Subject: New surveillance drone for our dealers

Hello,

We build survey and surveillance equipment and sell it through dealers, who train the crews and do the repairs. They are asking for a fixed-wing drone that takes off and lands vertically, for watching pipelines, forests and borders where there is no runway. We expect to sell 100 a year.

The wing span is 3.2 m and the take-off mass 13.5 kg. The payload bay is rated for 2.5 kg. It normally carries a stabilised camera that sees all round, and from the horizon to straight down. The bay must also accept our laser scanner, which is 130 x 130 mm in plan. We need 75 minutes in the air at about 70 km/h with the camera. Dealers already stock chargers and ground supplies for a 44.4 V lithium-polymer system, so please keep to that.

Crews carry a level foam landing mat. A touchdown at 0.5 m/s must do no harm. The aircraft works at 45 °C in full sun, and gets caught in showers. It travels in a case of 1,450 x 850 mm inside, and two people put it together beside a truck with no more than one hex key. Dealers should be able to change a damaged wing or motor without sending the aircraft back.

Parts and labour should stay under 14,000 euros per aircraft with the camera. We can spend about 25,000 euros on tooling, which must cover every shaped part.

We have our own assembly hall, electronics benches, paint booth, woodshop and small machine shop. Our regular suppliers cover composite moulding, castings, sheet metal, plastics forming and moulding, printing, extrusions, foam, rubber, harnesses and circuit boards.

Please send us a design with your calculations, and say plainly where it falls short.

Regards,
Product management

The designer's answer:

## What the mission loads

Positions are in mm: x from the centreline, y aft, z up from the chord plane.

My estimate is 15.5 kg with a 1 kg camera gimbal, and 17 kg with the full 2.5 kg payload. Both exceed the 13.5 kg asked, so I size for the estimates.

- **Hover:** 15.5 kg weighs 152 N. Four rotors of 64 N peak give 256 N, 1.7 times that.
- **Gust, 4 g at 15.5 kg:** 608 N over 1.12 m² is 543 Pa. Each outer wing carries 196 N, centred 0.51 m outside its joint: 100 N m.
- **Touchdown:** ½ × 15.5 × 0.5² = 1.9 J.

## Hover and cruise without a tail

| Question | Option | At the brief's limits | Result |
|---|---|---|---|
| Lift | Tilting front rotors | Save a 0.7 kg nose drive, but two moving joints must carry 64 N, and one blade pitch must suit hover and cruise | Rejected |
| | Four fixed rotors and a nose propeller | Each propeller has one task; no tilt joints to service | Chosen |
| Pitch | Tail on a 1 m arm | 0.5 × 1.12 × 0.43 / 1.0 = 0.24 m², a fifth more surface, and another long piece in the case | Rejected |
| | Flying wing with two elevons | Needs a closely held balance | Chosen |
| Skin | Moulded laminate | Lighter, but six large skins and ten hatches each need a mould through a cure | Rejected on tooling and labour |
| | Thin formed plastic, lined by hand | The 0.5 mm faces alone weigh about 1.0 kg | Chosen |
| Ground contact | Legs | Must reach more than 138 mm below the chord plane to clear the camera; mass and drag all flight | Rejected |
| | Camera ball, and a short foot under each rear boom | Relies on the mat | Chosen |

The cost limit decides the skin, and the skin costs mass.

## A wing that fits the case

A half wing of 1,600 mm won't fit, so the joints lie at x = ±320. The outer wing is then 1,280 mm long, and about 731 mm from its front boom socket to the tip's trailing edge.

A 25 x 22 mm carbon tube joins the wings: 100 N m / 614 mm³ = 163 MPa, or 179 MPa at 17 kg, ignoring the thinner rear joiner. A printed saddle passes the load to the main spar. Its 8 x 2 mm carbon caps see about 95 MPa at x = 600 (55 N m / 36 mm / 16 mm²).

At 70 km/h the lift coefficient is 152 / (232 Pa × 1.12 m²) = 0.59. The estimated balance point, y 258, lies 21 mm ahead of the neutral point with the nose propeller turning, about 5% of the mean chord. The packs therefore sit well forward, against a wall. A brass bar in each front boom is cut to length at balancing. At 22 x 12 mm it would fill the boom's free length of 92 mm with 206 g, and leave nothing to balance a rear foot: 24 g × 499 / 373 = 32 g a side. So it is 28 x 12 mm, with its lower edges bevelled to clear the tube, and weighs 250 g.

## Booms that plug in

Each lift motor stands at the end of a 38 mm carbon tube, with an aluminium spigot 100 mm deep in a printed socket.

The rear spigots end behind the trailing edge, where printed nylon alone would carry the bending. A 240 mm carbon sleeve takes it forward to the plywood boom ribs. If the sleeve bears everything at y 432, it sees 64 N × 0.40 m / 691 mm³ = 37 MPa.

The front sockets have no sleeve. Their 38.4 / 35.2 mm ring sees 64 × 0.28 / 1,634 mm³ = 11 MPa at the spigot's end. That needs a fatigue test.

## The camera also lands

The gimbal hangs on four silicone dampers under a 6 mm plywood deck. Before touchdown the ball turns up against its stop. The yoke meets a ring, which spares the pan bearings, and after 2 mm the pan plate meets four buffers. At 20 N/mm each they would see √(2 × 1.9 J × 80 N/mm) + 152 N = 703 N, and the plate would travel 2 + 703 / 80 = 10.8 mm, past the dampers' 9 mm stroke. So they have 40 N/mm each. At 17 kg they take 2.1 J: 0.99 kN, 2 + 991 / 160 = 8.2 mm and about 34 MPa in the deck's weakest section; birch plywood bears about 70. The tilt bearings must be checked for that load, and a drop test must show that the travel stays under 9 mm.

The aircraft then leans back. On bare motor heads the rear blades would pass only 15 to 20 mm over the ground, so each rear boom has a printed foot, bonded round the tube just ahead of the head. Its sole lies 40 mm lower than the head. The aircraft stands 7.8° nose up instead of 10.6°, which leaves at least 15 + 40 = 55 mm. The feet cost some view: in cruise, at an estimated 5° nose up, their soles lie 562 × sin 5° - 12 = 37 mm below the camera's level, 739 mm away, or about 3° below the horizon.

The nose propeller parks with one blade up. A blade pointing down would reach 80 mm below the ball.

## What each axis needs

| Axis | Need | Available |
|---|---|---|
| Front lift rotors | 42 N, about 0.98 N m; at 17 kg, 46 N and 1.08 N m | 1.05 N m continuous, 1.5 peak |
| Rear lift rotors | 34 N, about 0.80 N m | The same |
| Nose propeller | About 395 W drawn in cruise | 1.3 N m × 754 rad/s = 980 W |
| Elevons at 30 m/s | 551 Pa × 0.027 m² × 0.054 m × 0.3 = 0.24 N m; 0.26 at the servo | 0.5 N m rated, 1.05 peak |
| Pan and tilt | Even 1 kg at 50 mm radius, at 21 rad/s²: 0.05 N m | 0.12 and 0.06 N m rated |

Lift torques assume that 64 N takes the full 1.5 N m. All motors drive directly; only the servos are geared. The motors' own bearings carry the propellers. A 6801 bearing supports the ball opposite its tilt motor.

## Power and leads

Two 22.2 V, 16 Ah packs in series give 44.4 V and 710 Wh. With 10% kept back and 1.5 minutes of hover at 2.6 kW, 575 Wh / (395 W + about 30 W for the electronics) gives about 81 minutes. All five motors at peak draw an estimated 180 A, through a 200 A switch.

A second fused outlet keeps controls and command link alive if the main fuse blows. Leads run inside the wing, with one plug at each root and one per boom. Spare lead on both sides of the boom plugs lets controllers and receptacles draw out. A slip ring feeds the gimbal.

## Materials for 100 a year

| Pieces | Material | Process | What it asks of the shape |
|---|---|---|---|
| Skins, hatches | ASA | Vacuum forming, routing | Open shells, split at the chord plane |
| Linings | Foam between glass cloths | Laid by hand | Cut back where ribs or frames meet the skin |
| Ribs, walls, decks, spar webs, fins | Plywood | Laser | Flat, with tabs and halved slots |
| Stringers, formers | Cedar | Laser | Cut along the grain |
| Elevons | Cedar | Sawn, drilled | One straight section |
| Sockets, tips, neck, frames, feet, gimbal shells | PA12 | Powder printing | Curved faces need no tool; front socket bores, neck spigot and the ball's bearing seat are machined |
| Motor heads, spigots, housing, hub, bezel, stub | 6061 | Turning, milling | Mostly round bodies, few set-ups |
| Pan plate; cheek plates, heat spreaders | 6061; 5052 | Laser | Flat |
| Avionics deck, nose spreader | 1050, anodised | Laser | Flat heat sinks |
| Power board | FR4 | Board maker | Six copper layers |

Joiners, boom tubes, sleeves, caps, propellers, motors, servos, packs, radios and camera are bought.

## Building and repairing it

Ribs, spars, sockets and looms go into the lower skins. All lead ends are made off before the upper skins close the wing. Most electronics enter through the belly.

In the field the joiners slide through, the fins hang in the joints, and a thumb screw holds each wing. One 2 mm key fits the boom and lift-propeller screws. Battery hatches have turn buttons. To change a lift motor, two screws release head, motor and controller together.

## Check against the brief

| Target | Verdict |
|---|---|
| Span 3.2 m | Met: 3,200 mm |
| Take-off mass 13.5 kg | Missed: about 15.5 kg with camera, 17 kg at full payload. Moulded skins would save some of it but cost more tooling; can you accept 17 kg? |
| Payload 2.5 kg | To be worked out, then tested: at 17 kg the front motors hover about 3% over continuous torque, 1.08 against 1.05 N m. Their heating over 1.5 minutes of hover at 45 °C must be calculated; if it is too much, larger motors are needed |
| 75 min at 70 km/h | To be tested: estimate 81 min |
| Camera view | Partly met: endless pan, and tilt from 10° above the horizon to 100° below; but straight ahead, the view from the horizon to about 22° down passes through the nose propeller's disc, and at 10° up the yoke's front edge covers part of the lens. Can you accept this view ahead? A propeller at the tail would upset the balance. Obliquely aft, each rear foot hides a narrow strip down to about 3° below the horizon in cruise |
| Scanner 130 x 130 mm | Missed: the bay is 180 x 156 mm clear in plan, but the scanner's mount, belly panel and landing foot are still to be designed |
| 44.4 V | Met in the aircraft: 2 × 22.2 V in series. Charging isn't shown: can the dealers' chargers take single 22.2 V packs? If not, a series charging lead with both balance leads must be designed |
| Touchdown at 0.5 m/s | To be tested: at 17 kg the dampers travel 8.2 mm of their 9 mm stroke, and the tilt bearings are still to be checked. Drift would roll the ball, so the descent must be vertical; landings with drift must show that 55 mm under the rear blades is enough |
| 45 °C in full sun | Missed: radios reach an estimated 80 to 83 °C of their 85 °C without sun, which leaves too little for full sun. They must shed heat through an aluminium plate in the shaded belly, its area still to be worked out |
| Showers | To be tested: seals, drains and varnished wood |
| Case 1,450 x 850 mm | Met in plan, with the pieces in layers: the largest is 1,280 x 731 mm |
| One hex key | Met: 2 mm |
| Wing or motor change at the dealer | Met by plugs and screws |
| 14,000 euros; 25,000 for tooling | Not costed, so neither is shown: parts, labour and every tool must be priced before release. Formed skins, laser-cut wood and printed parts are meant to serve both |

The model below still has radios cooled only inside their bay. It can't be released until that is changed.

design.py (build123d, millimetres) builds the pieces and their assembly, and ends with product, the parts list, where each made piece names the folder of its shop programs. Its other words: bodies: what moves as one, the first standing still; joins: how the copies of a body hold; joints: a tree, each at 0 in the pose drawn; stops: copies that meet at the end of a range; loops: pins that close a linkage; cables: drawn only; order: each copy with the way it comes from, and how far; show: about six seconds of the product at work; yearly: how many are made in a year; spec: the ratings, loads, sizes and flows of such a product; drives: what moves each axis; tools: tool points with their payload; balances: it walks, flies, swims or balances. Part 1 of 5:

FILE: design.py
"""A flying wing with four lift rotors, a nose propeller and a camera ball."""

import math
from functools import cache

from build123d import *

# Airframe coordinates: x along the span (+x is the left wing), y aft, z up from the chord plane.

SIDES = (1, -1)  # left, right
BOND, SEAM = 0.15, 0.08  # glue line, and how far each skin stops short of the chord plane to leave one

# Wing: x, leading edge, trailing edge, thickness, and the hump that is added to the front of the upper side
PLAN = [(0, 22, 682, 76, 18), (160, 31, 664, 73, 17), (322, 60, 606, 62, 14), (480, 103, 539, 45, 8), (600, 145, 501, 40, 4), (700, 181, 488, 37, 1.5), (800, 219, 499, 34, 0),
        (1000, 297, 551, 29, 0), (1200, 375, 603, 23, 0), (1300, 415, 629, 20, 0), (1400, 465, 655, 17, 0), (1500, 528, 681, 14, 0), (1600, 604, 706, 9, 0)]
CAMBER = 0.17  # of the thickness, well forward as a tailless wing needs it
SKIN, LINING = 0.5, 2
INSIDE = SKIN + BOND  # what is bonded to a skin lies this far under the outer face
LINED = INSIDE + LINING + BOND  # and what is bonded to its lining, this far
LINING_EDGE, LINING_GAP = (8, 24), 0.4  # the lining stops so far from the leading and the trailing edge, and from what is bonded to the skin itself
BEAD = 5  # from the leading edge to the back of the bead that joins the two skins
KNOTS = [0, 0.04, 0.09, 0.15, 0.22, 0.3, 0.4, 0.5, 0.6, 0.7, 0.8, 0.9, 1]  # roots of the chord fractions that a section runs through
STATION_STEP = 40
JOINT_X, JOINT_GAP = 320, 0.2
WING_X = JOINT_X + JOINT_GAP
TIP_X, HALF_SPAN, TIP_PLUG, TIP_WALL = 1510, 1600, 14, 1.3
TRIM_R = 1.5  # inside corners of routed openings

# Hatches: x0, x1, y0, y1 of the opening
BATTERY_BAY = (164, 302, 102, 320)
SERVICE_BAY = (171, 302, 335, 406)
BEACON_BAY = (222, 288, 426, 527)
PAYLOAD_BAY = (-97, 97, 102, 320)
AVIONICS_BAY = (-158, 158, 422, 552)
AVIONICS_TONGUE = (-38, 38, 338, 450)
ROOT_BAY = (338, 444, 165, 255)  # in each wing, under its loom
INSPECTION_BAY = (-262, -218, 61, 84)
HATCH_T, HATCH_GAP = 1, 0.5  # the hatches are plain sheet, free to swell in their frames
AVIONICS_SHEET = 1.2  # this hatch is formed from thicker sheet, on which its screws sit so much higher
FRAME_LAP, SCREWED_LAP, FRAME_LIP, FRAME_DEEP, SEAL_T, SEAL_FREE = 7, 5, 7, 4.2, 1, 1.5  # bonded frames and their seals
RIM_W, RIM_DEEP, RIM_PLAY, BATTERY_RIM = 3, 5, 0.7, (4, 12)  # bonded inside the hatches, to keep them down on their seals
BUTTON_L, BUTTON_W, BUTTON_H, BUTTON_OFF = 22, 17, 3, 4.5
BUTTON_RAMP, BUTTON_BOSS, DETENT_OFF, DETENT_D, DETENT_H = (1.6, 0.8), 4.2, 5.5, 2.5, 0.35
DISC_D, DISC_BORE, DISC_T, DISC_LAND, DISCS, SPRING_GAP = 8, 3.2, 0.2, 0.2, 5, 1.5  # the disc springs of a button, and the gap that its screw is set to
BUTTON_LIFT = 0.05  # room for the paint of button and hatch
BATTERY_BUTTON_X, PAYLOAD_BUTTON_X, ROOT_BUTTON_X, AVIONICS_SCREW_X = (177, 286), 79, (356, 426), 105
SCREW_IN, SCREW_LIP = 4, 7.2  # hatch screws from the edge of their opening, and the lip that carries the seal round them

# Ribs, spars and joiners
PLY, ROOT_PLY, THICK_PLY = 3, 4, 6
PLAY = 0.2  # tabs in slots
RIB_WEB, BAY_RIB_WEB = 6, 10  # left round a lightening hole
LOOM_HOLE = (255, 5, 14)  # y, z, diameter; the boom ribs have no other window
LOOM_X, LOOM_DUCT, LOOM_Z = 385, 20, 14  # where the loom passes the spar
BOOM_RIB_LIFT = 8  # the boom ribs are notched so much less than halfway for the spar
SLEEVE_PAD = 15  # to each side of the main sleeve the ribs keep their full depth, and the lining is cut round them
BAY_RIB_X = 129.5
FRONT_WALL_Y = 86
DECK_Z, DECK_T, DECK_Y, DECK_TABS, DECK_SLOT, TAB = 9, 1.5, (354, 540), (395, 490), 2.2, 24
PAYLOAD_WALL_OFF, PAYLOAD_WALL_TAB_Z, WALL_CLEAR, WALL_DUCT = 79.5, 20, 6, (114, -3, 12)  # from the gimbal's axis; over the belly; x, z, diameter
WALL_NOTCH = (100, 4)  # x, z of the corner that is cut from the front payload wall, for the nose motor's plug
PAYLOAD_DECK_W, PAYLOAD_DECK_WINDOW = 112, (30, 70)
FORMER_Y, FORMER_DEEP = {"Front former": 355, "Middle former": 442, "Rear former": 515}, 6
BATTERY_DECK_Z, BATTERY_DECK_Y, BATTERY_TAB = 41, (125, 245), 44
MAIN_JOINER = (336, 3.5, 25, 603)  # y, z, diameter, half length of its sleeves
REAR_JOINER = (432, 0, 12, 457.5)
SLEEVE_WALL, JOINER_PLAY = 1, 0.1
SPAR_AT, SPAR_SWEEP, SPAR_X, SPAR_T = (600, 309), 9, (326, 1250), 4  # it passes the end of the main sleeve
SADDLE_X, SADDLE_H, SADDLE_WRAP = (560, 596), 24, 4.5
CAP_W, CAP_T = 8, 2
OUTER_SPAR_AT, OUTER_SPAR_SWEEP, OUTER_SPAR_X = (1145, 438), 20, (1140, 1493)
REAR_WEB_T = 6
STRINGERS = {"Front stringer": ("Outer boom rib", "Kink rib", 225, 12), "Middle stringer": ("Outer boom rib", "Elevon rib", 368, 5.5), "Rear stringer": ("Outer boom rib", "Elevon rib", 436, 2.5),
             "Front root stringer": ("Wing root rib", "Inner boom rib", 362, 0), "Rear root stringer": ("Wing root rib", "Inner boom rib", 460, 0)}  # between two ribs; y at the first, sweep
STRINGER_GAP = 0.5
WING_SCREW_AT, FIN_PIN_AT, FIN_PIN_D = (218, 8), (530, 0), 4  # y, z
WING_PLUG_AT, WING_PLUG_W, WING_PLUG_H = (394, 1), 30, 14
BATTERY_PLUG_X, BATTERY_PLUG_Y, BATTERY_PLUG_W, BATTERY_PLUG_H, BATTERY_PLUG_L = 178, 311, 32, 16, 24  # its mating face, over the battery's own hatch
BATTERY_WIRE_D, BATTERY_DUCT = 8.5, 12  # 6 AWG silicone wire, and the hole for each wire's grommet

# Fins: their tongues lie in the wing joints, flush with the belly
FIN_T, FIN_Y = 4, 414
FIN_LEAD = [(468, 130), (517, 215), (572, 266), (636, 292), (678, 300)]  # y, z
FIN_TIP, FIN_HOLES = (686, 292), [(610, 160), (610, 176), (586, 36), (597, 36)]

# Elevons
ELEVON_X, HINGE_Y, HINGE_SWEEP = (1023, 1509), 501, 14.5
ELEVON_CHORD, ELEVON_T, ELEVON_EDGE, ELEVON_NOSE, ELEVON_BEVEL = 54, 12, 1.5, 4.6, 3
HINGE_GAP, HINGE_D, HINGE_DEEP, HINGE_AT = 1.2, 3, 16, (45, 251, 457)  # along the hinge line
SERVO_BAY = (1082, 1138, 402, 477)
SERVO_FACE_Z, SERVO_FRAME_WALL, COVER_T, COVER_SCREW_IN = -9, 2.5, 1, 4.5
SERVO_L, SERVO_W, SERVO_T, SERVO_SHAFT_OFF, SERVO_LUG = 35, 30, 10, 7.5, 19
SERVO_AT = (1121, 452, 1)  # where the shaft leaves the case
SERVO_PLUG_AT = (1096, 415)  # its mating face, under the roof of the bay
ARM_X, ARM_T, ARM_L = 1123, 3, 16
LINK_BALL_D, LINK_BALL_W = 5.6, 5
HORN_BACK, HORN_PEGS, PEG_HOLE = 2, (12, 32), 3

# Booms and lift rotors
BOOM_X, FRONT_ROTOR_Y, REAR_ROTOR_Y, BOOM_L = 480, -210, 832, 180
BOOM_D, BOOM_BORE, SOCKET_D = 38, 35, 38.4
SPIGOT_D, SPIGOT_BORE, SPIGOT_IN, SPIGOT_COLLAR, SPIGOT_LAP, LAP_D = 35, 32, 100, 2, 35, 34.8
BOOM_SCREW_AT, BAND_BORE, BAND_W = 10, 28, 30  # a screw on each side of the socket's mouth, and the band left in the spigot for their threads
SOCKET_BORE, SOCKET_W, SOCKET_R, SOCKET_BLEND, FRONT_SOCKET_END, REAR_SOCKET_END = 35.2, 44, 4, 2, 196, 362
BOOM_SLEEVE_D, BOOM_SLEEVE_BORE, BOOM_SLEEVE_L = 36.5, SPIGOT_D + JOINER_PLAY, 240  # it lines each rear socket from the mouth to ahead of the rear joiner
REAR_DUCT, SEAT_FLOOR, SLEEVE_LEAD_IN = (30, 260), 4, 0.3  # the lead's way: diameter, depth from the mouth; the floor behind a rear receptacle
BOOM_PLUG_D, BOOM_PLUG_L, BOOM_PLUG_FLAT, BOOM_LEAD_Y = 32.5, 8, 12, 394
PLUG_PIN, CODING_PIN, CODING_AT = (2, 4), (3, 8), (7, -8)
HEAD_D, HEAD_TAPER, HEAD_NECK, HEAD_SPIGOT, HEAD_SPIGOT_D, HEAD_FLAT, HEAD_STEP = 44, 14, 28, 20, 34.9, 7, 24.5
HEAD_BORE, HEAD_DUCT, HEAD_SEAT, HEAD_COUNTERBORE, HEAD_SLOT, HEAD_SCREW_Y = 27, 12, -9.5, 6.2, (8, 19), (-35, -43)
LIFT_MOTOR_D, LIFT_MOTOR_H, LIFT_MOTOR_CIRCLE, PROP_SCREW_SPAN = 46, 30, 25, 12
PROP_HUB_D, PROP_HUB_H = 22, 6
LIFT_BLADE = [(8, 14, 4, 0), (20, 19, 4, 12), (42, 31, 3.6, 20), (72, 38, 3.2, 18), (115, 35, 2.8, 13), (165, 25, 2.2, 9), (205, 16, 1.6, 7), (221, 10, 1.2, 6), (226, 5, 1, 6)]  # radius, chord, thickness, pitch angle
BLADE_SECTION = [(0.5, 0), (0.4, 0.34), (0.15, 0.5), (-0.2, 0.36), (-0.5, 0)]  # of chord and thickness, from the leading edge
ESC_SIZE, ESC_Y, SPREADER_SIZE, SPREADER_FORK, SPREADER_SLOT = (26, 54, 9), -98, (34.8, 90, 1.5), (20, 10), (1.6, 8)  # y from the rotor's axis
LEAD_SEAL, MOTOR_LEAD_D, LEAD_CIRCLE = (28.6, 4), 3, 8  # three phase leads and the sensor's pass the seal on this circle
DRAIN_D, HEAD_DRAINS, TUBE_DRAINS, SPIGOT_DRAIN = 3, (-2, -20), (-51, -140), 10  # underneath, at both ends of each room, since the aircraft stands nose up
TRIM_WEIGHT, TRIM_BEVEL, TRIM_WEIGHT_Y = (28, 92, 12), 4, -95
FOOT_Y, FOOT_L, FOOT_W, FOOT_DEEP, FOOT_WALL = -75, 36, 12, 62, 2  # under the rear booms, between the tube's drains; its depth is from the boom's axis

# Nose drive
NOSE_Z, HOUSING_Y, HOUSING_D, HOUSING_L = 12, -32, 54, 73
HOUSING_BORE, HOUSING_SKIRT, HOUSING_FLOOR, HOUSING_SCREW_AT, HOUSING_EYE = 51, 14, 3, 7, 12
VENT_D, VENT_CIRCLE = 9, 34
NECK_BORE, NECK_WALL, NECK_W, NECK_END_Z, NECK_BLEND = 41, 3, 96, 4, 6
NECK_FLARE = [(-32, 53.4, 53.4), (-8, 52.5, 51.5), (8, 58, 50.5), (20, 71, 50), (34, 86, 49.5), (55, 82, 49), (84, 52, 46)]  # y, width, height
NOSE_MOTOR_D, NOSE_MOTOR_H, NOSE_MOTOR_CIRCLE, NOSE_SHAFT_D, ADAPTER_L = 48, 57, 30, 8, 27
HUB_D, HUB_H, FORK_W, FORK_SLOT, FORK_FROM, FORK_TO, BLADE_BOLT_R = 26, 12, 15, 8.1, 14, 28, 22.5
DRIVE_PIN_D, DRIVE_PIN_R = 2.5, 7.5
NOSE_BLADE = [(26, 7, 7, 55), (36, 14, 6, 50), (55, 32, 5, 40), (85, 41, 4.4, 28), (125, 36, 3.6, 20), (170, 26, 2.6, 15), (205, 17, 1.8, 12), (223, 10, 1.2, 11), (230, 4, 1, 11)]

# Gimbal, about the middle of its ball
GIMBAL_AT, GIMBAL_R, GIMBAL_TILT = (0, 211, -74), 65, 18
BALL_R, BALL_HALF, BALL_WALL, BALL_SPLIT, BALL_SCREW_AT = 64, 40, 2, -20, (27, 40)
TILT_RANGE, STOP_R, STOP_PIN, STOP_PLAY = (-10, 100), 40, (4, 12), 0.2  # degrees below the horizon
BALL_SOLE, BALL_RIB_Y, BALL_RIB_T = 5, 12, 3
BALL_VENT, BALL_VENT_PITCH, BALL_VENT_AT, BALL_MARK_AT, MEMBRANE, MEMBRANE_R = (10, 3), 13, 52, 42, (42, 8, 0.3), 57.5  # degrees under the line of sight
WINDOW_Y, WINDOW_D, GLASS_D, GLASS_T, BEZEL_D, BEZEL_H = -55, 58, 60, 2, 64, 4
CHEEK_X, CHEEK_T, CHEEK_R, CHEEK_EYE = 40.5, 3, 49.5, 14
CROWN_Z, CROWN_WALL, CROWN_DECK, COVER_WALL = (22, 75), 2.4, 3, 1.8
CROWN_SCREW_AT, COVER_SCREW_AT, CHEEK_DUCT = (37, 65), (20, 58), (65, 10)
COVER_SCREW_LOW, NAMEPLATE, CROWN_SLOT, CROWN_SLOT_X = -31, (44, 13), (8, 3), 30
PAN_MOTOR, TILT_MOTOR = (46, 20, 13, 34, 24), (35, 16, 5, 25, 14)  # diameter, height, bore, screw circles of base and rotor
BEARING = (12, 21, 5)  # 6801
STUB_D, STUB_T, STUB_BORE, STUB_SHOULDER = 31, 4, 7, 0.5
CAMERA_SIZE, CAMERA_Y, CAMERA_SCREW_Z = (40, 50, 44), 30, 14  # set back so that the ball balances
DAMPER_AT, DAMPER_D, DAMPER_H, PLATE_T, PLATE_ARM = (40, 62), 20, 18, 3, 24
BUFFER_AT, BUFFER_D, BUFFER_H = (27, 46), 18, 16  # clear of the pan plate in flight
CATCH_X, CATCH_D, CATCH_L, CATCH_HOLE = 72, 6, 25, 8.5
LANDING_RING_D, LANDING_RING_WALL, LANDING_GAP = 106, 3, 0.6
SLIP_RING_D, SLIP_RING_FLANGE, SLIP_RING_CIRCLE, SLIP_RING_SHAFT = 12.4, 24, 18.5, 6

# Batteries and electronics
BATTERY_SIZE, BATTERY_AT, PAD_T = (118, 156, 50), (196, 162), 2  # well forward, so that the wing is stable
BATTERY_SLIDE = (37, 28)  # outboard and aft, to its hatch
STRAP_Y, STRAP_W, STRAP_T = (147, 223), 20, 1.2
BATTERY_STOP_T, BATTERY_PLAY = 3, 0.5  # a wall ahead of each pack, and a stop on its hatch behind it
BOARD_SIZE, BOARD_Y, BOARD_HOLES, STANDOFF_H = (146, 76, 1.6), 500, (136, 32), 16  # it hangs so low that its plugs pass under the rear joiner
BOARD_CORNER, BOARD_HOLE, BOARD_HOLE_Y = 3, 3.2, 17  # the hole pattern lies behind the board's middle
BOARD_PLUG_X = {"avionics": 66, "left wing": 46, "nose": 24, "first battery": 2, "second battery": -23, "right wing": -48}  # on its front edge
BOARD_SIDE_PLUGS = {"autopilot": -18, "throttle": -19, "modem": -9, "video": 17}  # y from its middle
XT90, XT60, MICRO_FIT = (21, 10, 20), (16, 8, 20), (22, 8, 8)  # width, height, and length of the plug outside its socket
SOCKET_L = {XT90: 22, XT60: 8, MICRO_FIT: 10}
XT90_PINS, XT60_PINS = (10.9, 24.6, 3.8), (7.2, 8.4, 2.7)  # of the XT90PW and XT60PW: apart, behind the board's edge, and their holes
HEAVY_PLUGS = ("first battery", "second battery", "left wing", "right wing")
AUTOPILOT_SIZE, AUTOPILOT_AT = (46, 66, 14), (-100, 500)
RADIO_SIZE, RADIO_HOLES, MODEM_AT, VIDEO_AT = (48, 34, 12), [(19, 12), (-19, -12)], (101, 472), (101, 518)
SWITCH_SIZE, SWITCH_AT, TERMINAL_AT = (48, 40, 14), (0, 374), (10.5, 10)  # it passes the tongue of the avionics hatch; its four terminals face the hatch
LUG_L, LUG_RING, LUG_SHEET = 20, (11, 5.3), 1.5  # DIN 46234, 5 x 16
RECEIVER_SIZE, RECEIVER_AT = (50, 50, 14), (-90, 413)
NOSE_ESC_SIZE, NOSE_ESC_AT = (60, 30, 12), (212, 0)  # y, z on the left bay rib, beside the payload opening
NOSE_SPREADER_SIZE, NOSE_SPREADER_Z = (150, 66, 1.5), 15  # midway between the payload walls
SUPPLY_PLUG, MOTOR_PLUG, SMALL_PLUG, SMALL_SOCKET_L = (16, 8, 10), (20, 8, 10), (10, 5, 8), 6  # width, height, length; and the length of their sockets
ANTENNA_SIZE, ANTENNA_AT = (12, 60, 1.2), (200, 478)  # under the top shell: video on the left, modem on the right
CHEEK_BOARD_SIZE, CHEEK_BOARD_Z = (28, 28, 6), 34
BEACON_SIZE = (40, 62, 12)
ARMING_AT, ARMING_D = (-280, 380), 12  # its nut is reached by the right service hatch
PAYLOAD_PLUG_AT, PAYLOAD_PLUG_W, PAYLOAD_PLUG_H, PAYLOAD_PLUG_L = (-76, 4), 16, 9, 12  # x, z in the rear payload wall
POD_AT, POD_PLATE, POD_SCREW_AT = (-630, 282), (44, 56, 1.6), (17, 20)
POD_D, POD_Y, POD_Z, POD_NECK_D, POD_NECK_Y = 16, (-28, 5), 14, 7, 16  # from the middle of its plate
POD_OPENING, AIR_SENSOR_SIZE, AIR_SENSOR_Y, COMPASS_SIZE = (24, 38), (12, 16, 10), -6, (12, 20)
PROBE_AT, PROBE_Y, PROBE_D = (-872, 5.5), (168, 278), 4  # x, z: ahead of the wing and outboard of the front rotor's wake
PROBE_BOSS, PROBE_HOLDER_Y, PROBE_SCREW_Y, HOSE_BORE = (8, 38), (266, 282), 272, 6.6  # the boss is wide enough for both hoses to follow it out of the wing

M2, M25, M3, M4 = 2.2, 2.9, 3.4, 4.5  # clearance holes
PILOT_22, PILOT_29, INSERT_M3, CLINCH_M3 = 1.7, 2.3, 4, 4.2

HOVER = BALL_R - GIMBAL_AT[2]  # the chord plane over the floor, with the ball just touching
FIN_X = JOINT_X + (FIN_T + JOINT_GAP) / 2
ROOT_X = WING_X + FIN_T
CENTRE_ROOT_X = JOINT_X - ROOT_PLY / 2
BOOM_RIB_OFF = SOCKET_W / 2 + BOND + THICK_PLY / 2
NECK_RIB_X = NECK_W / 2 + BOND + PLY / 2
RIB_X = {"Wing root rib": ROOT_X + ROOT_PLY / 2, "Inner boom rib": BOOM_X - BOOM_RIB_OFF, "Outer boom rib": BOOM_X + BOOM_RIB_OFF, "Joiner rib": 600, "Kink rib": 740, "Mid rib": 880,
         "Elevon rib": 1019.5, "Servo rib": 1146, "Outer rib": 1240, "Tip rib": 1370}
RIB_T = {name: ROOT_PLY if "root" in name else THICK_PLY if "boom" in name else PLY for name in RIB_X}
BATTERY_FRONT, BATTERY_BACK = BATTERY_AT[1] - BATTERY_SIZE[1] / 2, BATTERY_AT[1] + BATTERY_SIZE[1] / 2
BATTERY_TOP = BATTERY_DECK_Z - PAD_T
BATTERY_PLUG_AT = (BATTERY_PLUG_Y, BATTERY_DECK_Z - BATTERY_PLUG_H / 2)
PLATE_Z = CROWN_Z[1] + PAN_MOTOR[1]
PAYLOAD_DECK_Z = GIMBAL_AT[2] + PLATE_Z + PLATE_T + DAMPER_H
PAYLOAD_WALL_Y = [GIMBAL_AT[1] - s * PAYLOAD_WALL_OFF for s in SIDES]  # front, rear
DAMPER_SPOTS = [(s * DAMPER_AT[0], k * DAMPER_AT[1]) for s in SIDES for k in SIDES]
BUFFER_SPOTS = [(s * BUFFER_AT[0], k * BUFFER_AT[1]) for s in SIDES for k in SIDES]
CATCH_SPOTS = [(s * CATCH_X, 0) for s in SIDES]
BATTERY_WIRES = [(BATTERY_PLUG_Y + s * BATTERY_PLUG_W / 4, BATTERY_PLUG_AT[1]) for s in SIDES]  # y, z
FRONT_MOUTH, REAR_MOUTH = FRONT_ROTOR_Y + BOOM_L, REAR_ROTOR_Y - BOOM_L
LINK_X = ARM_X + ARM_T + LINK_BALL_W / 2
HORN_X = ARM_X + ARM_T / 2
LOW, HIGH = (Align.CENTER, Align.CENTER, Align.MIN), (Align.CENTER, Align.CENTER, Align.MAX)


def sin(degrees):
    return math.sin(math.radians(degrees))


def cos(degrees):
    return math.cos(math.radians(degrees))


def tan(degrees):
    return math.tan(math.radians(degrees))


def ring_of(diameter, count, start=0):
    return [(diameter / 2 * cos(start + 360 * k / count), diameter / 2 * sin(start + 360 * k / count)) for k in range(count)]


# ---------------------------------------------------------------- the wing's surface


@cache
def station(x):
    """Leading edge, trailing edge, thickness and hump at x, on a fair curve through PLAN."""
    rows, x = [(-PLAN[1][0], *PLAN[1][1:]), *PLAN], abs(x)
    k = max(i for i in range(1, len(rows) - 1) if rows[i][0] <= x)

    def slope(i, n):
        a, b, c = rows[i - 1], rows[i], rows[min(i + 1, len(rows) - 1)]
        before = (b[n] - a[n]) / (b[0] - a[0])
        return before if c is b else (before * (c[0] - b[0]) + (c[n] - b[n]) / (c[0] - b[0]) * (b[0] - a[0])) / (c[0] - a[0])

    h = rows[k + 1][0] - rows[k][0]
    t = (x - rows[k][0]) / h
    return tuple((1 + 2 * t) * (1 - t) ** 2 * rows[k][n] + t * (1 - t) ** 2 * h * slope(k, n) + t * t * (3 - 2 * t) * rows[k + 1][n] + t * t * (t - 1) * h * slope(k + 1, n) for n in (1, 2, 3, 4))


def contour(x, u, side, inset=0):
    """y and z of the upper (side 1) or lower face at the chord fraction u squared, inset under it. NACA four-digit thickness."""
    lead, trail, thick, hump = station(x)

    def outer(u):
        s = u * u
        half = 5 * thick * (0.2969 * u - 0.126 * s - 0.3516 * s**2 + 0.2843 * s**3 - 0.1036 * s**4) + SKIN * s + (side > 0) * hump * 4.2 * u * (1 - s) ** 3
        return lead + (trail - SKIN - lead) * s, side * half + CAMBER * thick * 256 / 27 * s * (1 - s) ** 3

    (y, z), (ya, za), (yb, zb) = outer(u), outer(u - 1e-4), outer(u + 1e-4)
    step = math.hypot(yb - ya, zb - za)
    return y + side * inset * (zb - za) / step, z - side * inset * (yb - ya) / step


def knot_at(x, y, side, inset=0):
    low, high = 0, 1
    for _ in range(30):
        middle = (low + high) / 2
        low, high = (middle, high) if contour(x, middle, side, inset)[0] < y else (low, middle)
    return low


def height(x, y, side, inset=0):
    return contour(x, knot_at(x, y, side, inset), side, inset)[1]


def on_skin(x, y, side=-1, inset=0):
    """The plane that touches a skin at x, y; its z points out of the wing."""
    normal = Vector(height(x - 1, y, side) - height(x + 1, y, side), height(x, y - 1, side) - height(x, y + 1, side), 2).normalized() * side
    return Plane(Vector(x, y, height(x, y, side)) - normal * inset, Vector(normal.Z, 0, -normal.X) * side, normal)


def stations(x0, x1):
    count = max(round((x1 - x0) / STATION_STEP), 3)
    return [x0 + (x1 - x0) * k / count for k in range(count + 1)]


def face_line(x, side, inset=0, end=None):
    """One face of the section at x, from the leading edge to y = end or to the trailing edge."""
    last = knot_at(x, end, side, inset) if end else 1
    points = [Vector(x, *contour(x, u * last, side, inset)) for u in KNOTS]
    if inset == SKIN and not end:
        points[-1] = Vector(x, station(x)[1] - SKIN, 0)
    return Edge.make_spline(points, parameters=KNOTS)


def aerofoil(x, inset=0, end=None):
    """The closed section at x."""
    upper, lower = face_line(x, 1, inset, end), face_line(x, -1, inset, end)
    tail = [upper @ 1, lower @ 1] if end else [upper @ 1, Vector(x, station(x)[1], 0), lower @ 1]
    return Face(Wire([upper, *(Edge.make_line(a, b) for a, b in zip(tail, tail[1:])), lower]))


def skin_section(x, side):
    outer, inner, tail = face_line(x, side), face_line(x, side, SKIN), Vector(x, station(x)[1], 0)
    return Face(Wire([outer, Edge.make_line(outer @ 1, tail), Edge.make_line(tail, inner @ 1), inner, Edge.make_line(inner @ 0, outer @ 0)]))


def chord_line(x, side, inset, y0, y1):
    """One face of the section at x from y0 to y1, where y0 lies close behind the leading edge."""
    first, last = (knot_at(x, y, side, inset) for y in (y0, y1))
    return Edge.make_spline([Vector(x, *contour(x, first + (last - first) * u, side, inset)) for u in KNOTS], parameters=KNOTS)


def between(a, b):
    return Face(Wire([a, Edge.make_line(a @ 1, b @ 1), b, Edge.make_line(b @ 0, a @ 0)]))


def layer_line(x, y0, y1, side, inset):
    steps = [k / 8 for k in range(9)]
    return Edge.make_spline([Vector(x, y := y0 + (y1 - y0) * t, height(x, y, side, inset)) for t in steps], parameters=steps)


def layer(bay, outer, inner=None, side=-1, flat=None):
    """A layer that follows a skin over the rectangle bay, between two insets, or from one inset to the level z = flat."""
    x0, x1, y0, y1 = bay
    sections = []
    for x in stations(x0, x1):
        a = layer_line(x, y0, y1, side, outer)
        b = layer_line(x, y0, y1, side, inner) if flat is None else Edge.make_line((x, y0, flat), (x, y1, flat))
        sections.append(Wire([a, Edge.make_line(a @ 1, b @ 1), b, Edge.make_line(b @ 0, a @ 0)]))
    return Solid.make_loft(sections)


def grown(bay, by):
    return bay[0] - by, bay[1] + by, bay[2] - by, bay[3] + by


def centred(spot, size):
    return spot[0] - size[0] / 2, spot[0] + size[0] / 2, spot[1] - size[1] / 2, spot[1] + size[1] / 2


def on_side(bay, side):
    return bay if side > 0 else (-bay[1], -bay[0], *bay[2:])


def middle(bay):
    return (bay[0] + bay[1]) / 2, (bay[2] + bay[3]) / 2


def outline(*bays, by=0, radius=TRIM_R):
    """The plan of one or more joined rectangles, grown by a margin, with round corners."""
    with BuildSketch() as plan:
        for bay in bays:
            with Locations(middle(bay)):
                Rectangle(bay[1] - bay[0] + 2 * by, bay[3] - bay[2] + 2 * by)
        fillet(plan.vertices(), radius)
    return plan.sketch


def through(plan):
    """A prism through the whole wing."""
    with BuildPart() as prism:
        extrude(plan, amount=100, both=True)
    return prism.part


def mirrored(part):
    with BuildPart() as other:
        add(part.mirror(Plane.YZ))
    return other.part


def along_y(y, x=BOOM_X, z=0, way=1):
    return Plane((x, y, z), x_dir=(1, 0, 0), z_dir=(0, way, 0))


def spar_y(x):
    return SPAR_AT[1] + (x - SPAR_AT[0]) * tan(SPAR_SWEEP)


def outer_spar_y(x):
    return OUTER_SPAR_AT[1] + (x - OUTER_SPAR_AT[0]) * tan(OUTER_SPAR_SWEEP)


def rib_face(name, way):
    return RIB_X[name] + way * RIB_T[name] / 2


def stringer_span(name):
    first, last = STRINGERS[name][:2]
    return rib_face(first, 1) + STRINGER_GAP, rib_face(last, -1) - STRINGER_GAP


def stringer_y(name, x):
    y, sweep = STRINGERS[name][2:]
    return y + (x - stringer_span(name)[0]) * tan(sweep)


def hinge_y(x, ahead=0):
    return HINGE_Y + (x - ELEVON_X[0]) * tan(HINGE_SWEEP) - ahead / cos(HINGE_SWEEP)


# ---------------------------------------------------------------- skins and hatches

NECK_PATCH = (-NECK_W / 2, NECK_W / 2, -20, FRONT_WALL_Y - BOND)
FRONT_PATCH = (BOOM_X - SOCKET_W / 2, BOOM_X + SOCKET_W / 2, 60, FRONT_SOCKET_END)
REAR_PATCH = (BOOM_X - SOCKET_W / 2, BOOM_X + SOCKET_W / 2, REAR_SOCKET_END, 580)
FIN_NOTCH = (JOINT_X - 10, ROOT_X, FIN_Y - 2, 640)
ELEVON_CUT = [(x, y) for x in [RIB_X["Elevon rib"] + PLY / 2] for y in (720, hinge_y(x, HINGE_GAP))] + [(TIP_X + 10, hinge_y(TIP_X + 10, HINGE_GAP)), (TIP_X + 10, 720)]
BELLY_BAYS = [[on_side(bay, s)] for bay in (BATTERY_BAY, SERVICE_BAY) for s in SIDES] + [[BEACON_BAY], [PAYLOAD_BAY], [AVIONICS_BAY, AVIONICS_TONGUE], [INSPECTION_BAY]]
GIMBAL_HOLE = 2 * GIMBAL_R + 4
HATCH_HOLE, ARMING_HOLE, PROBE_HOLE = 2.4, ARMING_D + 0.2, PROBE_BOSS[0] + 0.2
PROBE, PROBE_SCREW = along_y(PROBE_Y[0], *PROBE_AT), (PROBE_AT[0], PROBE_SCREW_Y, PROBE_AT[1] + PROBE_BOSS[0] / 2)  # the screw's tip
PROBE_HOLDER = (BOND - rib_face("Mid rib", -1), PROBE_AT[0] + PROBE_BOSS[0] - 1, *PROBE_HOLDER_Y)
POD_SCREWS = [(POD_AT[0] + s * POD_SCREW_AT[0], POD_AT[1] + k * POD_SCREW_AT[1]) for s in SIDES for k in SIDES]
POD_SEAT = grown(centred(POD_AT, [2 * off for off in POD_SCREW_AT]), 3)


def button_spots(bay, xs):
    return [(x, y) for y in (bay[2] - BUTTON_OFF, bay[3] + BUTTON_OFF) for x in xs]


BATTERY_BUTTONS = button_spots(BATTERY_BAY, BATTERY_BUTTON_X)
PAYLOAD_BUTTONS = button_spots(PAYLOAD_BAY, (PAYLOAD_BUTTON_X, -PAYLOAD_BUTTON_X))
ROOT_BUTTONS = button_spots(ROOT_BAY, ROOT_BUTTON_X)
BELLY_BUTTONS = [(s * x, y) for s in SIDES for x, y in BATTERY_BUTTONS] + PAYLOAD_BUTTONS
BUTTONS = BELLY_BUTTONS + [(s * x, y) for s in SIDES for x, y in ROOT_BUTTONS]
SERVICE_SCREWS = [(x, middle(SERVICE_BAY)[1]) for x in grown(SERVICE_BAY, -SCREW_IN)[:2]]
BEACON_SCREWS = [(middle(BEACON_BAY)[0], y) for y in grown(BEACON_BAY, -SCREW_IN)[2:]]
AVIONICS_SCREWS = [(0, AVIONICS_TONGUE[2] + SCREW_IN), (0, AVIONICS_BAY[3] - SCREW_IN), *((s * AVIONICS_SCREW_X, y) for s in SIDES for y in grown(AVIONICS_BAY, -SCREW_IN)[2:])]
INSPECTION_SCREWS = [(x, y) for x in grown(INSPECTION_BAY, -SCREW_IN)[:2] for y in grown(INSPECTION_BAY, -SCREW_IN)[2:]]
HATCH_SCREWS = [(s * x, y) for s in SIDES for x, y in SERVICE_SCREWS] + BEACON_SCREWS + AVIONICS_SCREWS + INSPECTION_SCREWS


def detents(buttons):
    return [(x + s * DETENT_OFF, y) for x, y in buttons for s in SIDES]


def button_holes(buttons):
    """For each button's screw, and beside it for its two pips"""
    return [Solid.make_cylinder(diameter / 2, 8, on_skin(*spot, inset=4)) for spots, diameter in ((buttons, M3), (detents(buttons), DETENT_D)) for spot in spots]


def pod_opening():
    return outline(centred(POD_AT, POD_OPENING))


def neck_notch():
    return outline(NECK_PATCH, by=BOND, radius=SOCKET_R + BOND)


def servo_opening():
    return outline(SERVO_BAY, by=BOND, radius=SOCKET_R + BOND)


def wing_notches():
    """What both skins of a wing lose: the room of the boom sockets, the fin and the elevon."""
    with BuildSketch() as elevon:
        Polygon(*ELEVON_CUT, align=None)
        fillet(elevon.vertices(), TRIM_R)
    return [*(outline(patch, by=BOND, radius=SOCKET_R + BOND) for patch in (FRONT_PATCH, REAR_PATCH)), outline(FIN_NOTCH), elevon.sketch]


def skin_blank(x0, x1, side):
    with BuildPart() as blank:
        loft([skin_section(x, side) for x in stations(x0, x1)])
        split(bisect_by=Plane((0, 0, side * SEAM), z_dir=(0, 0, side)))
    return blank.part


def make_centre_top_shell():
    with BuildPart() as shell:
        add(skin_blank(-JOINT_X, JOINT_X, 1))
        add(through(neck_notch()), mode=Mode.SUBTRACT)
        with Locations(on_skin(*ARMING_AT, 1)):
            Cylinder(ARMING_HOLE / 2, 8, mode=Mode.SUBTRACT)  # arming switch
    return shell.part


def make_centre_belly_shell():
    with BuildPart() as shell:
        add(skin_blank(-JOINT_X, JOINT_X, -1))
        add([through(neck_notch()), *(through(outline(*bays)) for bays in BELLY_BAYS)], mode=Mode.SUBTRACT)
        add(button_holes(BELLY_BUTTONS), mode=Mode.SUBTRACT)
    return shell.part


@cache
def wing_skin(side):
    with BuildPart() as skin:
        add(skin_blank(WING_X, TIP_X, side))
        add([through(plan) for plan in wing_notches()], mode=Mode.SUBTRACT)
        if side < 0:
            add([through(servo_opening()), through(outline(ROOT_BAY)), *button_holes(ROOT_BUTTONS)], mode=Mode.SUBTRACT)
    return skin.part


def make_left_top_skin():
    return wing_skin(1)


def make_left_bottom_skin():
    return wing_skin(-1)


def make_right_top_skin():
    with BuildPart() as skin:
        add(mirrored(wing_skin(1)))
        add(through(pod_opening()), mode=Mode.SUBTRACT)  # for the air sensor
        with Locations(*(on_skin(*spot, 1) for spot in POD_SCREWS)):
            Cylinder(HATCH_HOLE / 2, 8, mode=Mode.SUBTRACT)
        with Locations(PROBE):
            Cylinder(PROBE_HOLE / 2, PROBE_Y[1] - PROBE_Y[0], align=LOW, mode=Mode.SUBTRACT)
        with Locations(PROBE_SCREW):
            Cylinder(M3 / 2, 20, align=LOW, mode=Mode.SUBTRACT)
    return skin.part


def make_right_bottom_skin():
    return mirrored(wing_skin(-1))


def hatch(bay, screws=()):
    with BuildPart() as panel:
        add(layer(grown(bay, -HATCH_GAP), 0, HATCH_T))
        for spot in screws:
            with Locations(on_skin(*spot)):
                Cylinder(HATCH_HOLE / 2, 8, mode=Mode.SUBTRACT)
    return panel.part


def make_left_battery_hatch():
    return hatch(BATTERY_BAY)


def make_right_battery_hatch():
    return mirrored(make_left_battery_hatch())


def make_left_service_hatch():
    return hatch(SERVICE_BAY, SERVICE_SCREWS)


def make_right_service_hatch():
    return mirrored(make_left_service_hatch())


def make_beacon_hatch():
    return hatch(BEACON_BAY, BEACON_SCREWS)


def make_left_root_hatch():
    return hatch(ROOT_BAY)


def make_right_root_hatch():
    return mirrored(make_left_root_hatch())


def make_inspection_hatch():
    return hatch(INSPECTION_BAY, INSPECTION_SCREWS)


def gimbal_opening():
    with BuildSketch() as plan:
        with Locations(GIMBAL_AT[:2]):
            Circle(GIMBAL_HOLE / 2)
    return plan.sketch


def make_payload_panel():
    with BuildPart() as panel:
        add(hatch(PAYLOAD_BAY))
        add(through(gimbal_opening()), mode=Mode.SUBTRACT)
    return panel.part


AVIONICS_BLANK = (*AVIONICS_BAY[:2], AVIONICS_TONGUE[2], AVIONICS_BAY[3])


def tongue_cuts():
    """The two corners that are cut from the avionics hatch to leave its tongue."""
    corner = (AVIONICS_TONGUE[1] - HATCH_GAP, AVIONICS_BAY[1] + 10, AVIONICS_TONGUE[2] - 10, AVIONICS_BAY[2] + HATCH_GAP)
    return [outline(on_side(corner, s), radius=TRIM_R + HATCH_GAP) for s in SIDES]


def make_avionics_hatch():
    with BuildPart() as panel:
        add(hatch(AVIONICS_BLANK, AVIONICS_SCREWS))
        add([through(plan) for plan in tongue_cuts()], mode=Mode.SUBTRACT)
    return panel.part


def around(bays):
    return min(b[0] for b in bays), max(b[1] for b in bays), min(b[2] for b in bays), max(b[3] for b in bays)


def seal_land(bays, screws, by):
    with BuildSketch() as land:
        add(outline(*bays, by=by))
        for spot in screws:
            with Locations(spot):
                Circle(3.2 - by, mode=Mode.SUBTRACT)
    return land.sketch


def clear_way(bays, screws, by):
    with BuildSketch() as way:
        add(outline(*bays, by=by - FRAME_LIP, radius=3))
        for spot in screws:
            with Locations(spot):
                Circle(SCREW_LIP - by, mode=Mode.SUBTRACT)
    return way.sketch


def hatch_frame(bays, buttons=(), screws=()):
    """A ring bonded inside the belly, with a sunk lip for the hatch's seal and blind holes outside it"""
    with BuildPart() as frame:
        add(layer(grown(around(bays), FRAME_LAP + 3), INSIDE, FRAME_DEEP))
        add(through(outline(*bays, by=SCREWED_LAP if screws else FRAME_LAP, radius=4)), mode=Mode.INTERSECT)
        add(through(clear_way(bays, screws, 0)), mode=Mode.SUBTRACT)
        add(layer(grown(around(bays), 2), -1, HATCH_T + SEAL_T) & through(seal_land(bays, screws, 0)), mode=Mode.SUBTRACT)
        if screws:
            add(layer(grown(around(bays), 3), -2, HATCH_T + BOND) & through(outline(*bays, by=BOND)), mode=Mode.SUBTRACT)
        for spot in buttons:
            with Locations(on_skin(*spot, inset=2.6)):
                Cylinder(BUTTON_BOSS, 5.8, align=HIGH)
            with Locations(on_skin(*spot)):
                Cylinder(INSERT_M3 / 2, 7.2, align=HIGH, mode=Mode.SUBTRACT)
        for spot in screws:
            with Locations(on_skin(*spot, inset=2.6)):
                Cylinder(2.6, 5.9, align=HIGH)
            with Locations(on_skin(*spot)):
                Cylinder(PILOT_22 / 2, 7.3, align=HIGH, mode=Mode.SUBTRACT)
    return frame.part


def hatch_seal(bays, screws=()):
    """Soft self-adhesive foam tape at its free thickness, a third of which the hatch takes up"""
    with BuildPart() as seal:
        add(layer(grown(around(bays), 2), HATCH_T + SEAL_T - SEAL_FREE, HATCH_T + SEAL_T))
        add(through(seal_land(bays, screws, -0.8)), mode=Mode.INTERSECT)
        add(through(clear_way(bays, screws, 0.5)), mode=Mode.SUBTRACT)
    return seal.part


@cache
def make_left_battery_frame():
    return hatch_frame([BATTERY_BAY], BATTERY_BUTTONS)


def make_right_battery_frame():
    return mirrored(make_left_battery_frame())


@cache
def make_left_service_frame():
    return hatch_frame([SERVICE_BAY], screws=SERVICE_SCREWS)


def make_right_service_frame():
    return mirrored(make_left_service_frame())


def make_beacon_frame():
    return hatch_frame([BEACON_BAY], screws=BEACON_SCREWS)


def make_payload_frame():
    """Its seal only cushions the panel: the gap round the gimbal is the outlet of the cooling air, and the drain."""
    return hatch_frame([PAYLOAD_BAY], PAYLOAD_BUTTONS)


def make_avionics_frame():
    return hatch_frame([AVIONICS_BAY, AVIONICS_TONGUE], screws=AVIONICS_SCREWS)


@cache
def make_left_root_frame():
    return hatch_frame([ROOT_BAY], ROOT_BUTTONS)


def make_right_root_frame():
    return mirrored(make_left_root_frame())


def make_inspection_frame():
    return hatch_frame([INSPECTION_BAY], screws=INSPECTION_SCREWS)

def hatch_rim(bays, screws=(), wide=RIM_W, deep=RIM_DEEP):
    """A ring bonded inside a hatch: it stiffens the edge between the fasteners, and locates the hatch in its frame"""
    with BuildPart() as rim:
        add(layer(around(bays), HATCH_T + BOND, HATCH_T + BOND + deep))
        add(through(clear_way(bays, screws, -RIM_PLAY)), mode=Mode.INTERSECT)
        add(through(clear_way(bays, screws, -RIM_PLAY - wide)), mode=Mode.SUBTRACT)
    return rim.part


@cache
def make_left_battery_rim():
    """Its cross rib is the pack's rear stop: the hatch shuts only on a pack that is right forward."""
    stop, under = BATTERY_BACK + BATTERY_PLAY, BATTERY_TOP - BATTERY_SIZE[2] - PAD_T
    with BuildPart() as rim:
        add(hatch_rim([BATTERY_BAY], (), *BATTERY_RIM))
        with Locations((BATTERY_AT[0], stop, under)):
            Box(BATTERY_SIZE[0] + 6, BATTERY_SIZE[1], 20, align=(Align.CENTER, Align.MAX, Align.MIN), mode=Mode.SUBTRACT)  # room for the pack and its straps
        add(layer((*grown(BATTERY_BAY, -FRAME_LIP - 2)[:2], stop, stop + BATTERY_STOP_T), HATCH_T + BOND + 0.1, flat=under + 14))
    return rim.part


def make_right_battery_rim():
    return mirrored(make_left_battery_rim())


@cache
def make_left_service_rim():
    return hatch_rim([SERVICE_BAY], SERVICE_SCREWS)


def make_right_service_rim():
    return mirrored(make_left_service_rim())


@cache
def make_left_root_rim():
    return hatch_rim([ROOT_BAY])


def make_right_root_rim():
    return mirrored(make_left_root_rim())


def make_payload_rim():
    return hatch_rim([PAYLOAD_BAY])


def make_avionics_rim():
    return hatch_rim([AVIONICS_BAY, AVIONICS_TONGUE], AVIONICS_SCREWS)


def make_hatch_button():
    """A turn button under disc springs: its ramp draws the hatch in, and its two pips click into the skin every half turn."""
    with BuildPart() as button:
        for z, less in ((0, BUTTON_RAMP[0]), (BUTTON_RAMP[1], 0), (BUTTON_H, 0)):
            with BuildSketch(Plane.XY.offset(z)):
                with Locations((0, BUTTON_OFF)):
                    Ellipse(BUTTON_L / 2 - less, BUTTON_W / 2 - less)
        loft(ruled=True)
        fillet(button.edges().group_by(Axis.Z)[-1], 0.5)
        with GridLocations(2 * DETENT_OFF, 0, 2, 1):
            Cone(DETENT_D / 2 - 0.1 - DETENT_H, DETENT_D / 2 - 0.1, DETENT_H, align=HIGH)
        Hole(M3 / 2)
    return button.part


def make_button_washer():
    """Disc springs in series, as they sit: the lowest rim bears on the button, the highest bore under the screw's head"""
    pitch = SPRING_GAP / DISCS
    with BuildPart() as stack:
        for k in range(DISCS):
            foot, top, land = (DISC_BORE / 2, DISC_D / 2, DISC_LAND) if k % 2 else (DISC_D / 2, DISC_BORE / 2, -DISC_LAND)
            with BuildSketch(Plane.XZ), Locations((0, k * pitch)):
                Polygon((foot, 0), (foot + land, 0), (top, pitch - DISC_T), (top, pitch), (top - land, pitch), (foot, DISC_T), align=None)
            revolve(axis=Axis.Z)
    return stack.part


def leading_edge_bead(x0, x1):
    """Laid into the lower skin's nose before the wing is closed, it joins the skins on a broad land"""
    with BuildPart() as bead:
        loft([aerofoil(x, INSIDE + BOND / 2, station(x)[0] + BEAD) for x in stations(x0, x1)])
    return bead.part


BEAD_SPANS = {"centre": (NECK_RIB_X + PLY, JOINT_X - ROOT_PLY - BOND), "root": stringer_span("Front root stringer"), "wing": (rib_face("Outer boom rib", 1) + BOND, TIP_X - TIP_PLUG - 1)}


def make_right_wing_bead():
    with BuildPart() as bead:
        add(mirrored(leading_edge_bead(*BEAD_SPANS["wing"])))
        with Locations(PROBE):
            Cylinder(PROBE_HOLE / 2 + 0.1, PROBE_Y[1] - PROBE_Y[0], align=LOW, mode=Mode.SUBTRACT)
    return bead.part


# ---------------------------------------------------------------- linings: foam between two glass cloths, laid wet into each skin under vacuum

# They carry the skin's loads, and keep it fair when the sun swells it against the frame: 30 K gives 2.3 N/mm, and the widest panel buckles at 8.
SLEEVE_Y = (MAIN_JOINER[0] - SLEEVE_PAD, MAIN_JOINER[0] + SLEEVE_PAD)
FAR_Y = 800  # behind all of the wing
BARE = {"Wing root rib": [(0, FAR_Y)], "Joiner rib": [SLEEVE_Y], **{f"{name} boom rib": [(0, FRONT_SOCKET_END), (SLEEVE_Y[0], FAR_Y)] for name in ("Inner", "Outer")}}  # where a rib is bonded to the skin itself


def lining(span, side, bays, plans=()):
    """The lining of one skin, less the rectangles and plans where something else is bonded to that skin."""
    with BuildPart() as sheet:
        loft([between(*(chord_line(x, side, inset, station(x)[0] + LINING_EDGE[0], station(x)[1] - LINING_EDGE[1]) for inset in (INSIDE, INSIDE + LINING))) for x in stations(*span)])
        for plan in (*(outline(bay, by=LINING_GAP, radius=LINING_GAP) for bay in bays), *plans):
            add(through(plan), mode=Mode.SUBTRACT)
    return sheet.part


def centre_lining(side, bays=(), plans=()):
    root_rib, neck, wall = (JOINT_X - ROOT_PLY, JOINT_X + 10, 0, FAR_Y), NECK_RIB_X + PLY / 2, BAY_RIB_X - PLY / 2
    return lining((-JOINT_X, JOINT_X), side, [*(on_side(root_rib, s) for s in SIDES), (-neck, neck, 0, FRONT_WALL_Y + 1), (-wall, wall, FRONT_WALL_Y, FRONT_WALL_Y + PLY), *bays], plans)


def make_centre_top_lining():
    with BuildPart() as sheet:
        add(centre_lining(1))
        with Locations(on_skin(*ARMING_AT, 1)):
            Cylinder(ARMING_HOLE / 2, 12, mode=Mode.SUBTRACT)
    return sheet.part


def make_centre_belly_lining():
    frames = [*(on_side(grown(around([BATTERY_BAY, SERVICE_BAY]), FRAME_LAP), s) for s in SIDES), grown(PAYLOAD_BAY, FRAME_LAP), (*grown(AVIONICS_TONGUE, FRAME_LAP)[:2], PAYLOAD_BAY[3], AVIONICS_TONGUE[2]),
              *(grown(bay, SCREWED_LAP) for bay in (BEACON_BAY, INSPECTION_BAY)), *(centred(spot, [2 * BUTTON_BOSS] * 2) for spot in BELLY_BUTTONS)]
    return centre_lining(-1, frames, [outline(AVIONICS_BAY, AVIONICS_TONGUE, by=SCREWED_LAP + LINING_GAP, radius=4)])


@cache
def wing_linings(side):
    """Largest first: in the lower skin the root hatch parts a small piece from the rest."""
    sockets = rib_face("Inner boom rib", -1), rib_face("Outer boom rib", 1)
    bays = [(JOINT_X - 10, rib_face("Wing root rib", 1), 0, FAR_Y), (TIP_X - TIP_PLUG - 1, HALF_SPAN, 0, FAR_Y), SERVO_BAY, (*sockets, 0, FRONT_SOCKET_END), (*sockets, REAR_SOCKET_END, FAR_Y),
            *((rib_face(name, -1), rib_face(name, 1), *BARE[name][-1]) for name in ("Inner boom rib", "Outer boom rib", "Joiner rib")),
            *[(JOINT_X, *grown(ROOT_BAY, BUTTON_OFF + BUTTON_BOSS)[1:])] * (side < 0)]
    cap, web = (CAP_W / 2 + LINING_GAP) / cos(SPAR_SWEEP), HINGE_GAP + REAR_WEB_T + LINING_GAP
    with BuildSketch() as strips:  # the spar's cap, and the rear web with the elevon behind it
        Polygon(*((x, spar_y(x) + k * cap) for x, k in ((JOINT_X, -1), (SPAR_X[1] + 2, -1), (SPAR_X[1] + 2, 1), (JOINT_X, 1))), align=None)
        Polygon(*((x, hinge_y(x, web)) for x in (rib_face("Elevon rib", 1), HALF_SPAN)), (HALF_SPAN, FAR_Y), (rib_face("Elevon rib", 1), FAR_Y), align=None)
    return lining((WING_X, TIP_X), side, bays, strips.faces()).solids().sort_by(SortBy.VOLUME, reverse=True)


def wing_lining(side, k=0):
    with BuildPart() as sheet:
        add(wing_linings(side)[k])
    return sheet.part


def make_right_top_lining():
    with BuildPart() as sheet:
        add(mirrored(wing_lining(1)))
        for bay in ((*POD_SEAT[:3], spar_y(-POD_AT[0])), (*PROBE_HOLDER[:2], PROBE_Y[0], PROBE_HOLDER[3])):
            add(through(outline(bay, by=LINING_GAP, radius=LINING_GAP)), mode=Mode.SUBTRACT)
    return sheet.part


# ---------------------------------------------------------------- ribs, walls and spars: varnished plywood, drawn flat


def mid_height(x, y):
    return (height(x, y, 1) + height(x, y, -1)) / 2


def rib_end(x, inset):
    """Where the room inside the trailing edge is still 2.5 high."""
    return next(y for y in range(int(station(x)[1]), 0, -1) if height(x, y, 1, inset) - height(x, y, -1, inset) > 2.5)


def rib_blank(x, thickness, end, bare):
    """A rib's outline, with y across and z up; its outboard face is the smaller one. It stands between the linings, and over the stretches in bare between the skins."""
    x += thickness / 2
    flat = Plane.YZ.offset(x).to_local_coords
    with BuildSketch() as blank:
        add(flat(between(*(chord_line(x, side, LINED, station(x)[0] + LINING_EDGE[0] + 1, end or rib_end(x, LINED)) for side in SIDES))))
        for y0, y1 in bare:
            with BuildSketch():
                add(flat(aerofoil(x, INSIDE, end or rib_end(x, INSIDE))))
                with Locations(((y0 + y1) / 2, 0)):
                    Rectangle(y1 - y0, 200, mode=Mode.INTERSECT)
    return blank.sketch


def lightening(x, y0, y1, inset):
    with BuildSketch() as hole:
        Polygon(*((y, height(x, y, side, inset)) for y, side in ((y0, -1), (y1, -1), (y1, 1), (y0, 1))), align=None)
        fillet(hole.vertices(), min(8, int(min(edge.length for edge in hole.edges()) * 0.8) / 2))
    return hole.sketch


def crossing(width, sweep, thickness):
    """How wide a slot must be for a strip that crosses it askew."""
    return width / cos(sweep) + thickness * tan(sweep) + PLAY


def rib(x, thickness=PLY, end=None, windows=(), holes=(), slots=(), plugs=(), rim=RIB_WEB, bare=((0, FAR_Y),)):
    """windows: y0, y1; holes: y, z, diameter; slots and plugs: y, z, width, height."""
    with BuildPart() as part:
        with BuildSketch():
            add(rib_blank(x, thickness, end, bare))
            if any(x0 < x < x1 for x0, x1 in BEAD_SPANS.values()):
                with Locations((station(x + thickness / 2)[0] + BEAD + 2 * BOND, 0)):
                    Rectangle(2 * BEAD, 60, align=(Align.MAX, Align.CENTER), mode=Mode.SUBTRACT)
            for y0, y1 in windows:
                add(lightening(x, y0, y1, rim + (INSIDE if any(a < y0 < b for a, b in bare) else LINED)), mode=Mode.SUBTRACT)
            for y, z, diameter in holes:
                with Locations((y, z)):
                    Circle(diameter / 2, mode=Mode.SUBTRACT)
            for y, z, width, high in slots:
                with Locations((y, z)):
                    Rectangle(width, high, mode=Mode.SUBTRACT)
            for y, z, width, high in plugs:
                with Locations((y, z)):
                    RectangleRounded(width + PLAY, high + PLAY, 2, mode=Mode.SUBTRACT)
        extrude(amount=thickness / 2, both=True)
    return part.part


def web_height(x, y, side, width, sweep, inset=INSIDE):
    """The room under a skin or its lining for the edge of a swept strip of that width."""
    return side * min(side * height(x + k * sin(sweep), y - k * cos(sweep), side, inset) for k in (-width / 2, width / 2))


def halving(name, y):
    """The height at which a rib's slot meets that of the web that crosses it."""
    return mid_height(RIB_X[name], y) + BOOM_RIB_LIFT * ("boom" in name)


def crossed(span):
    return [name for name, x in RIB_X.items() if span[0] < x < span[1]]
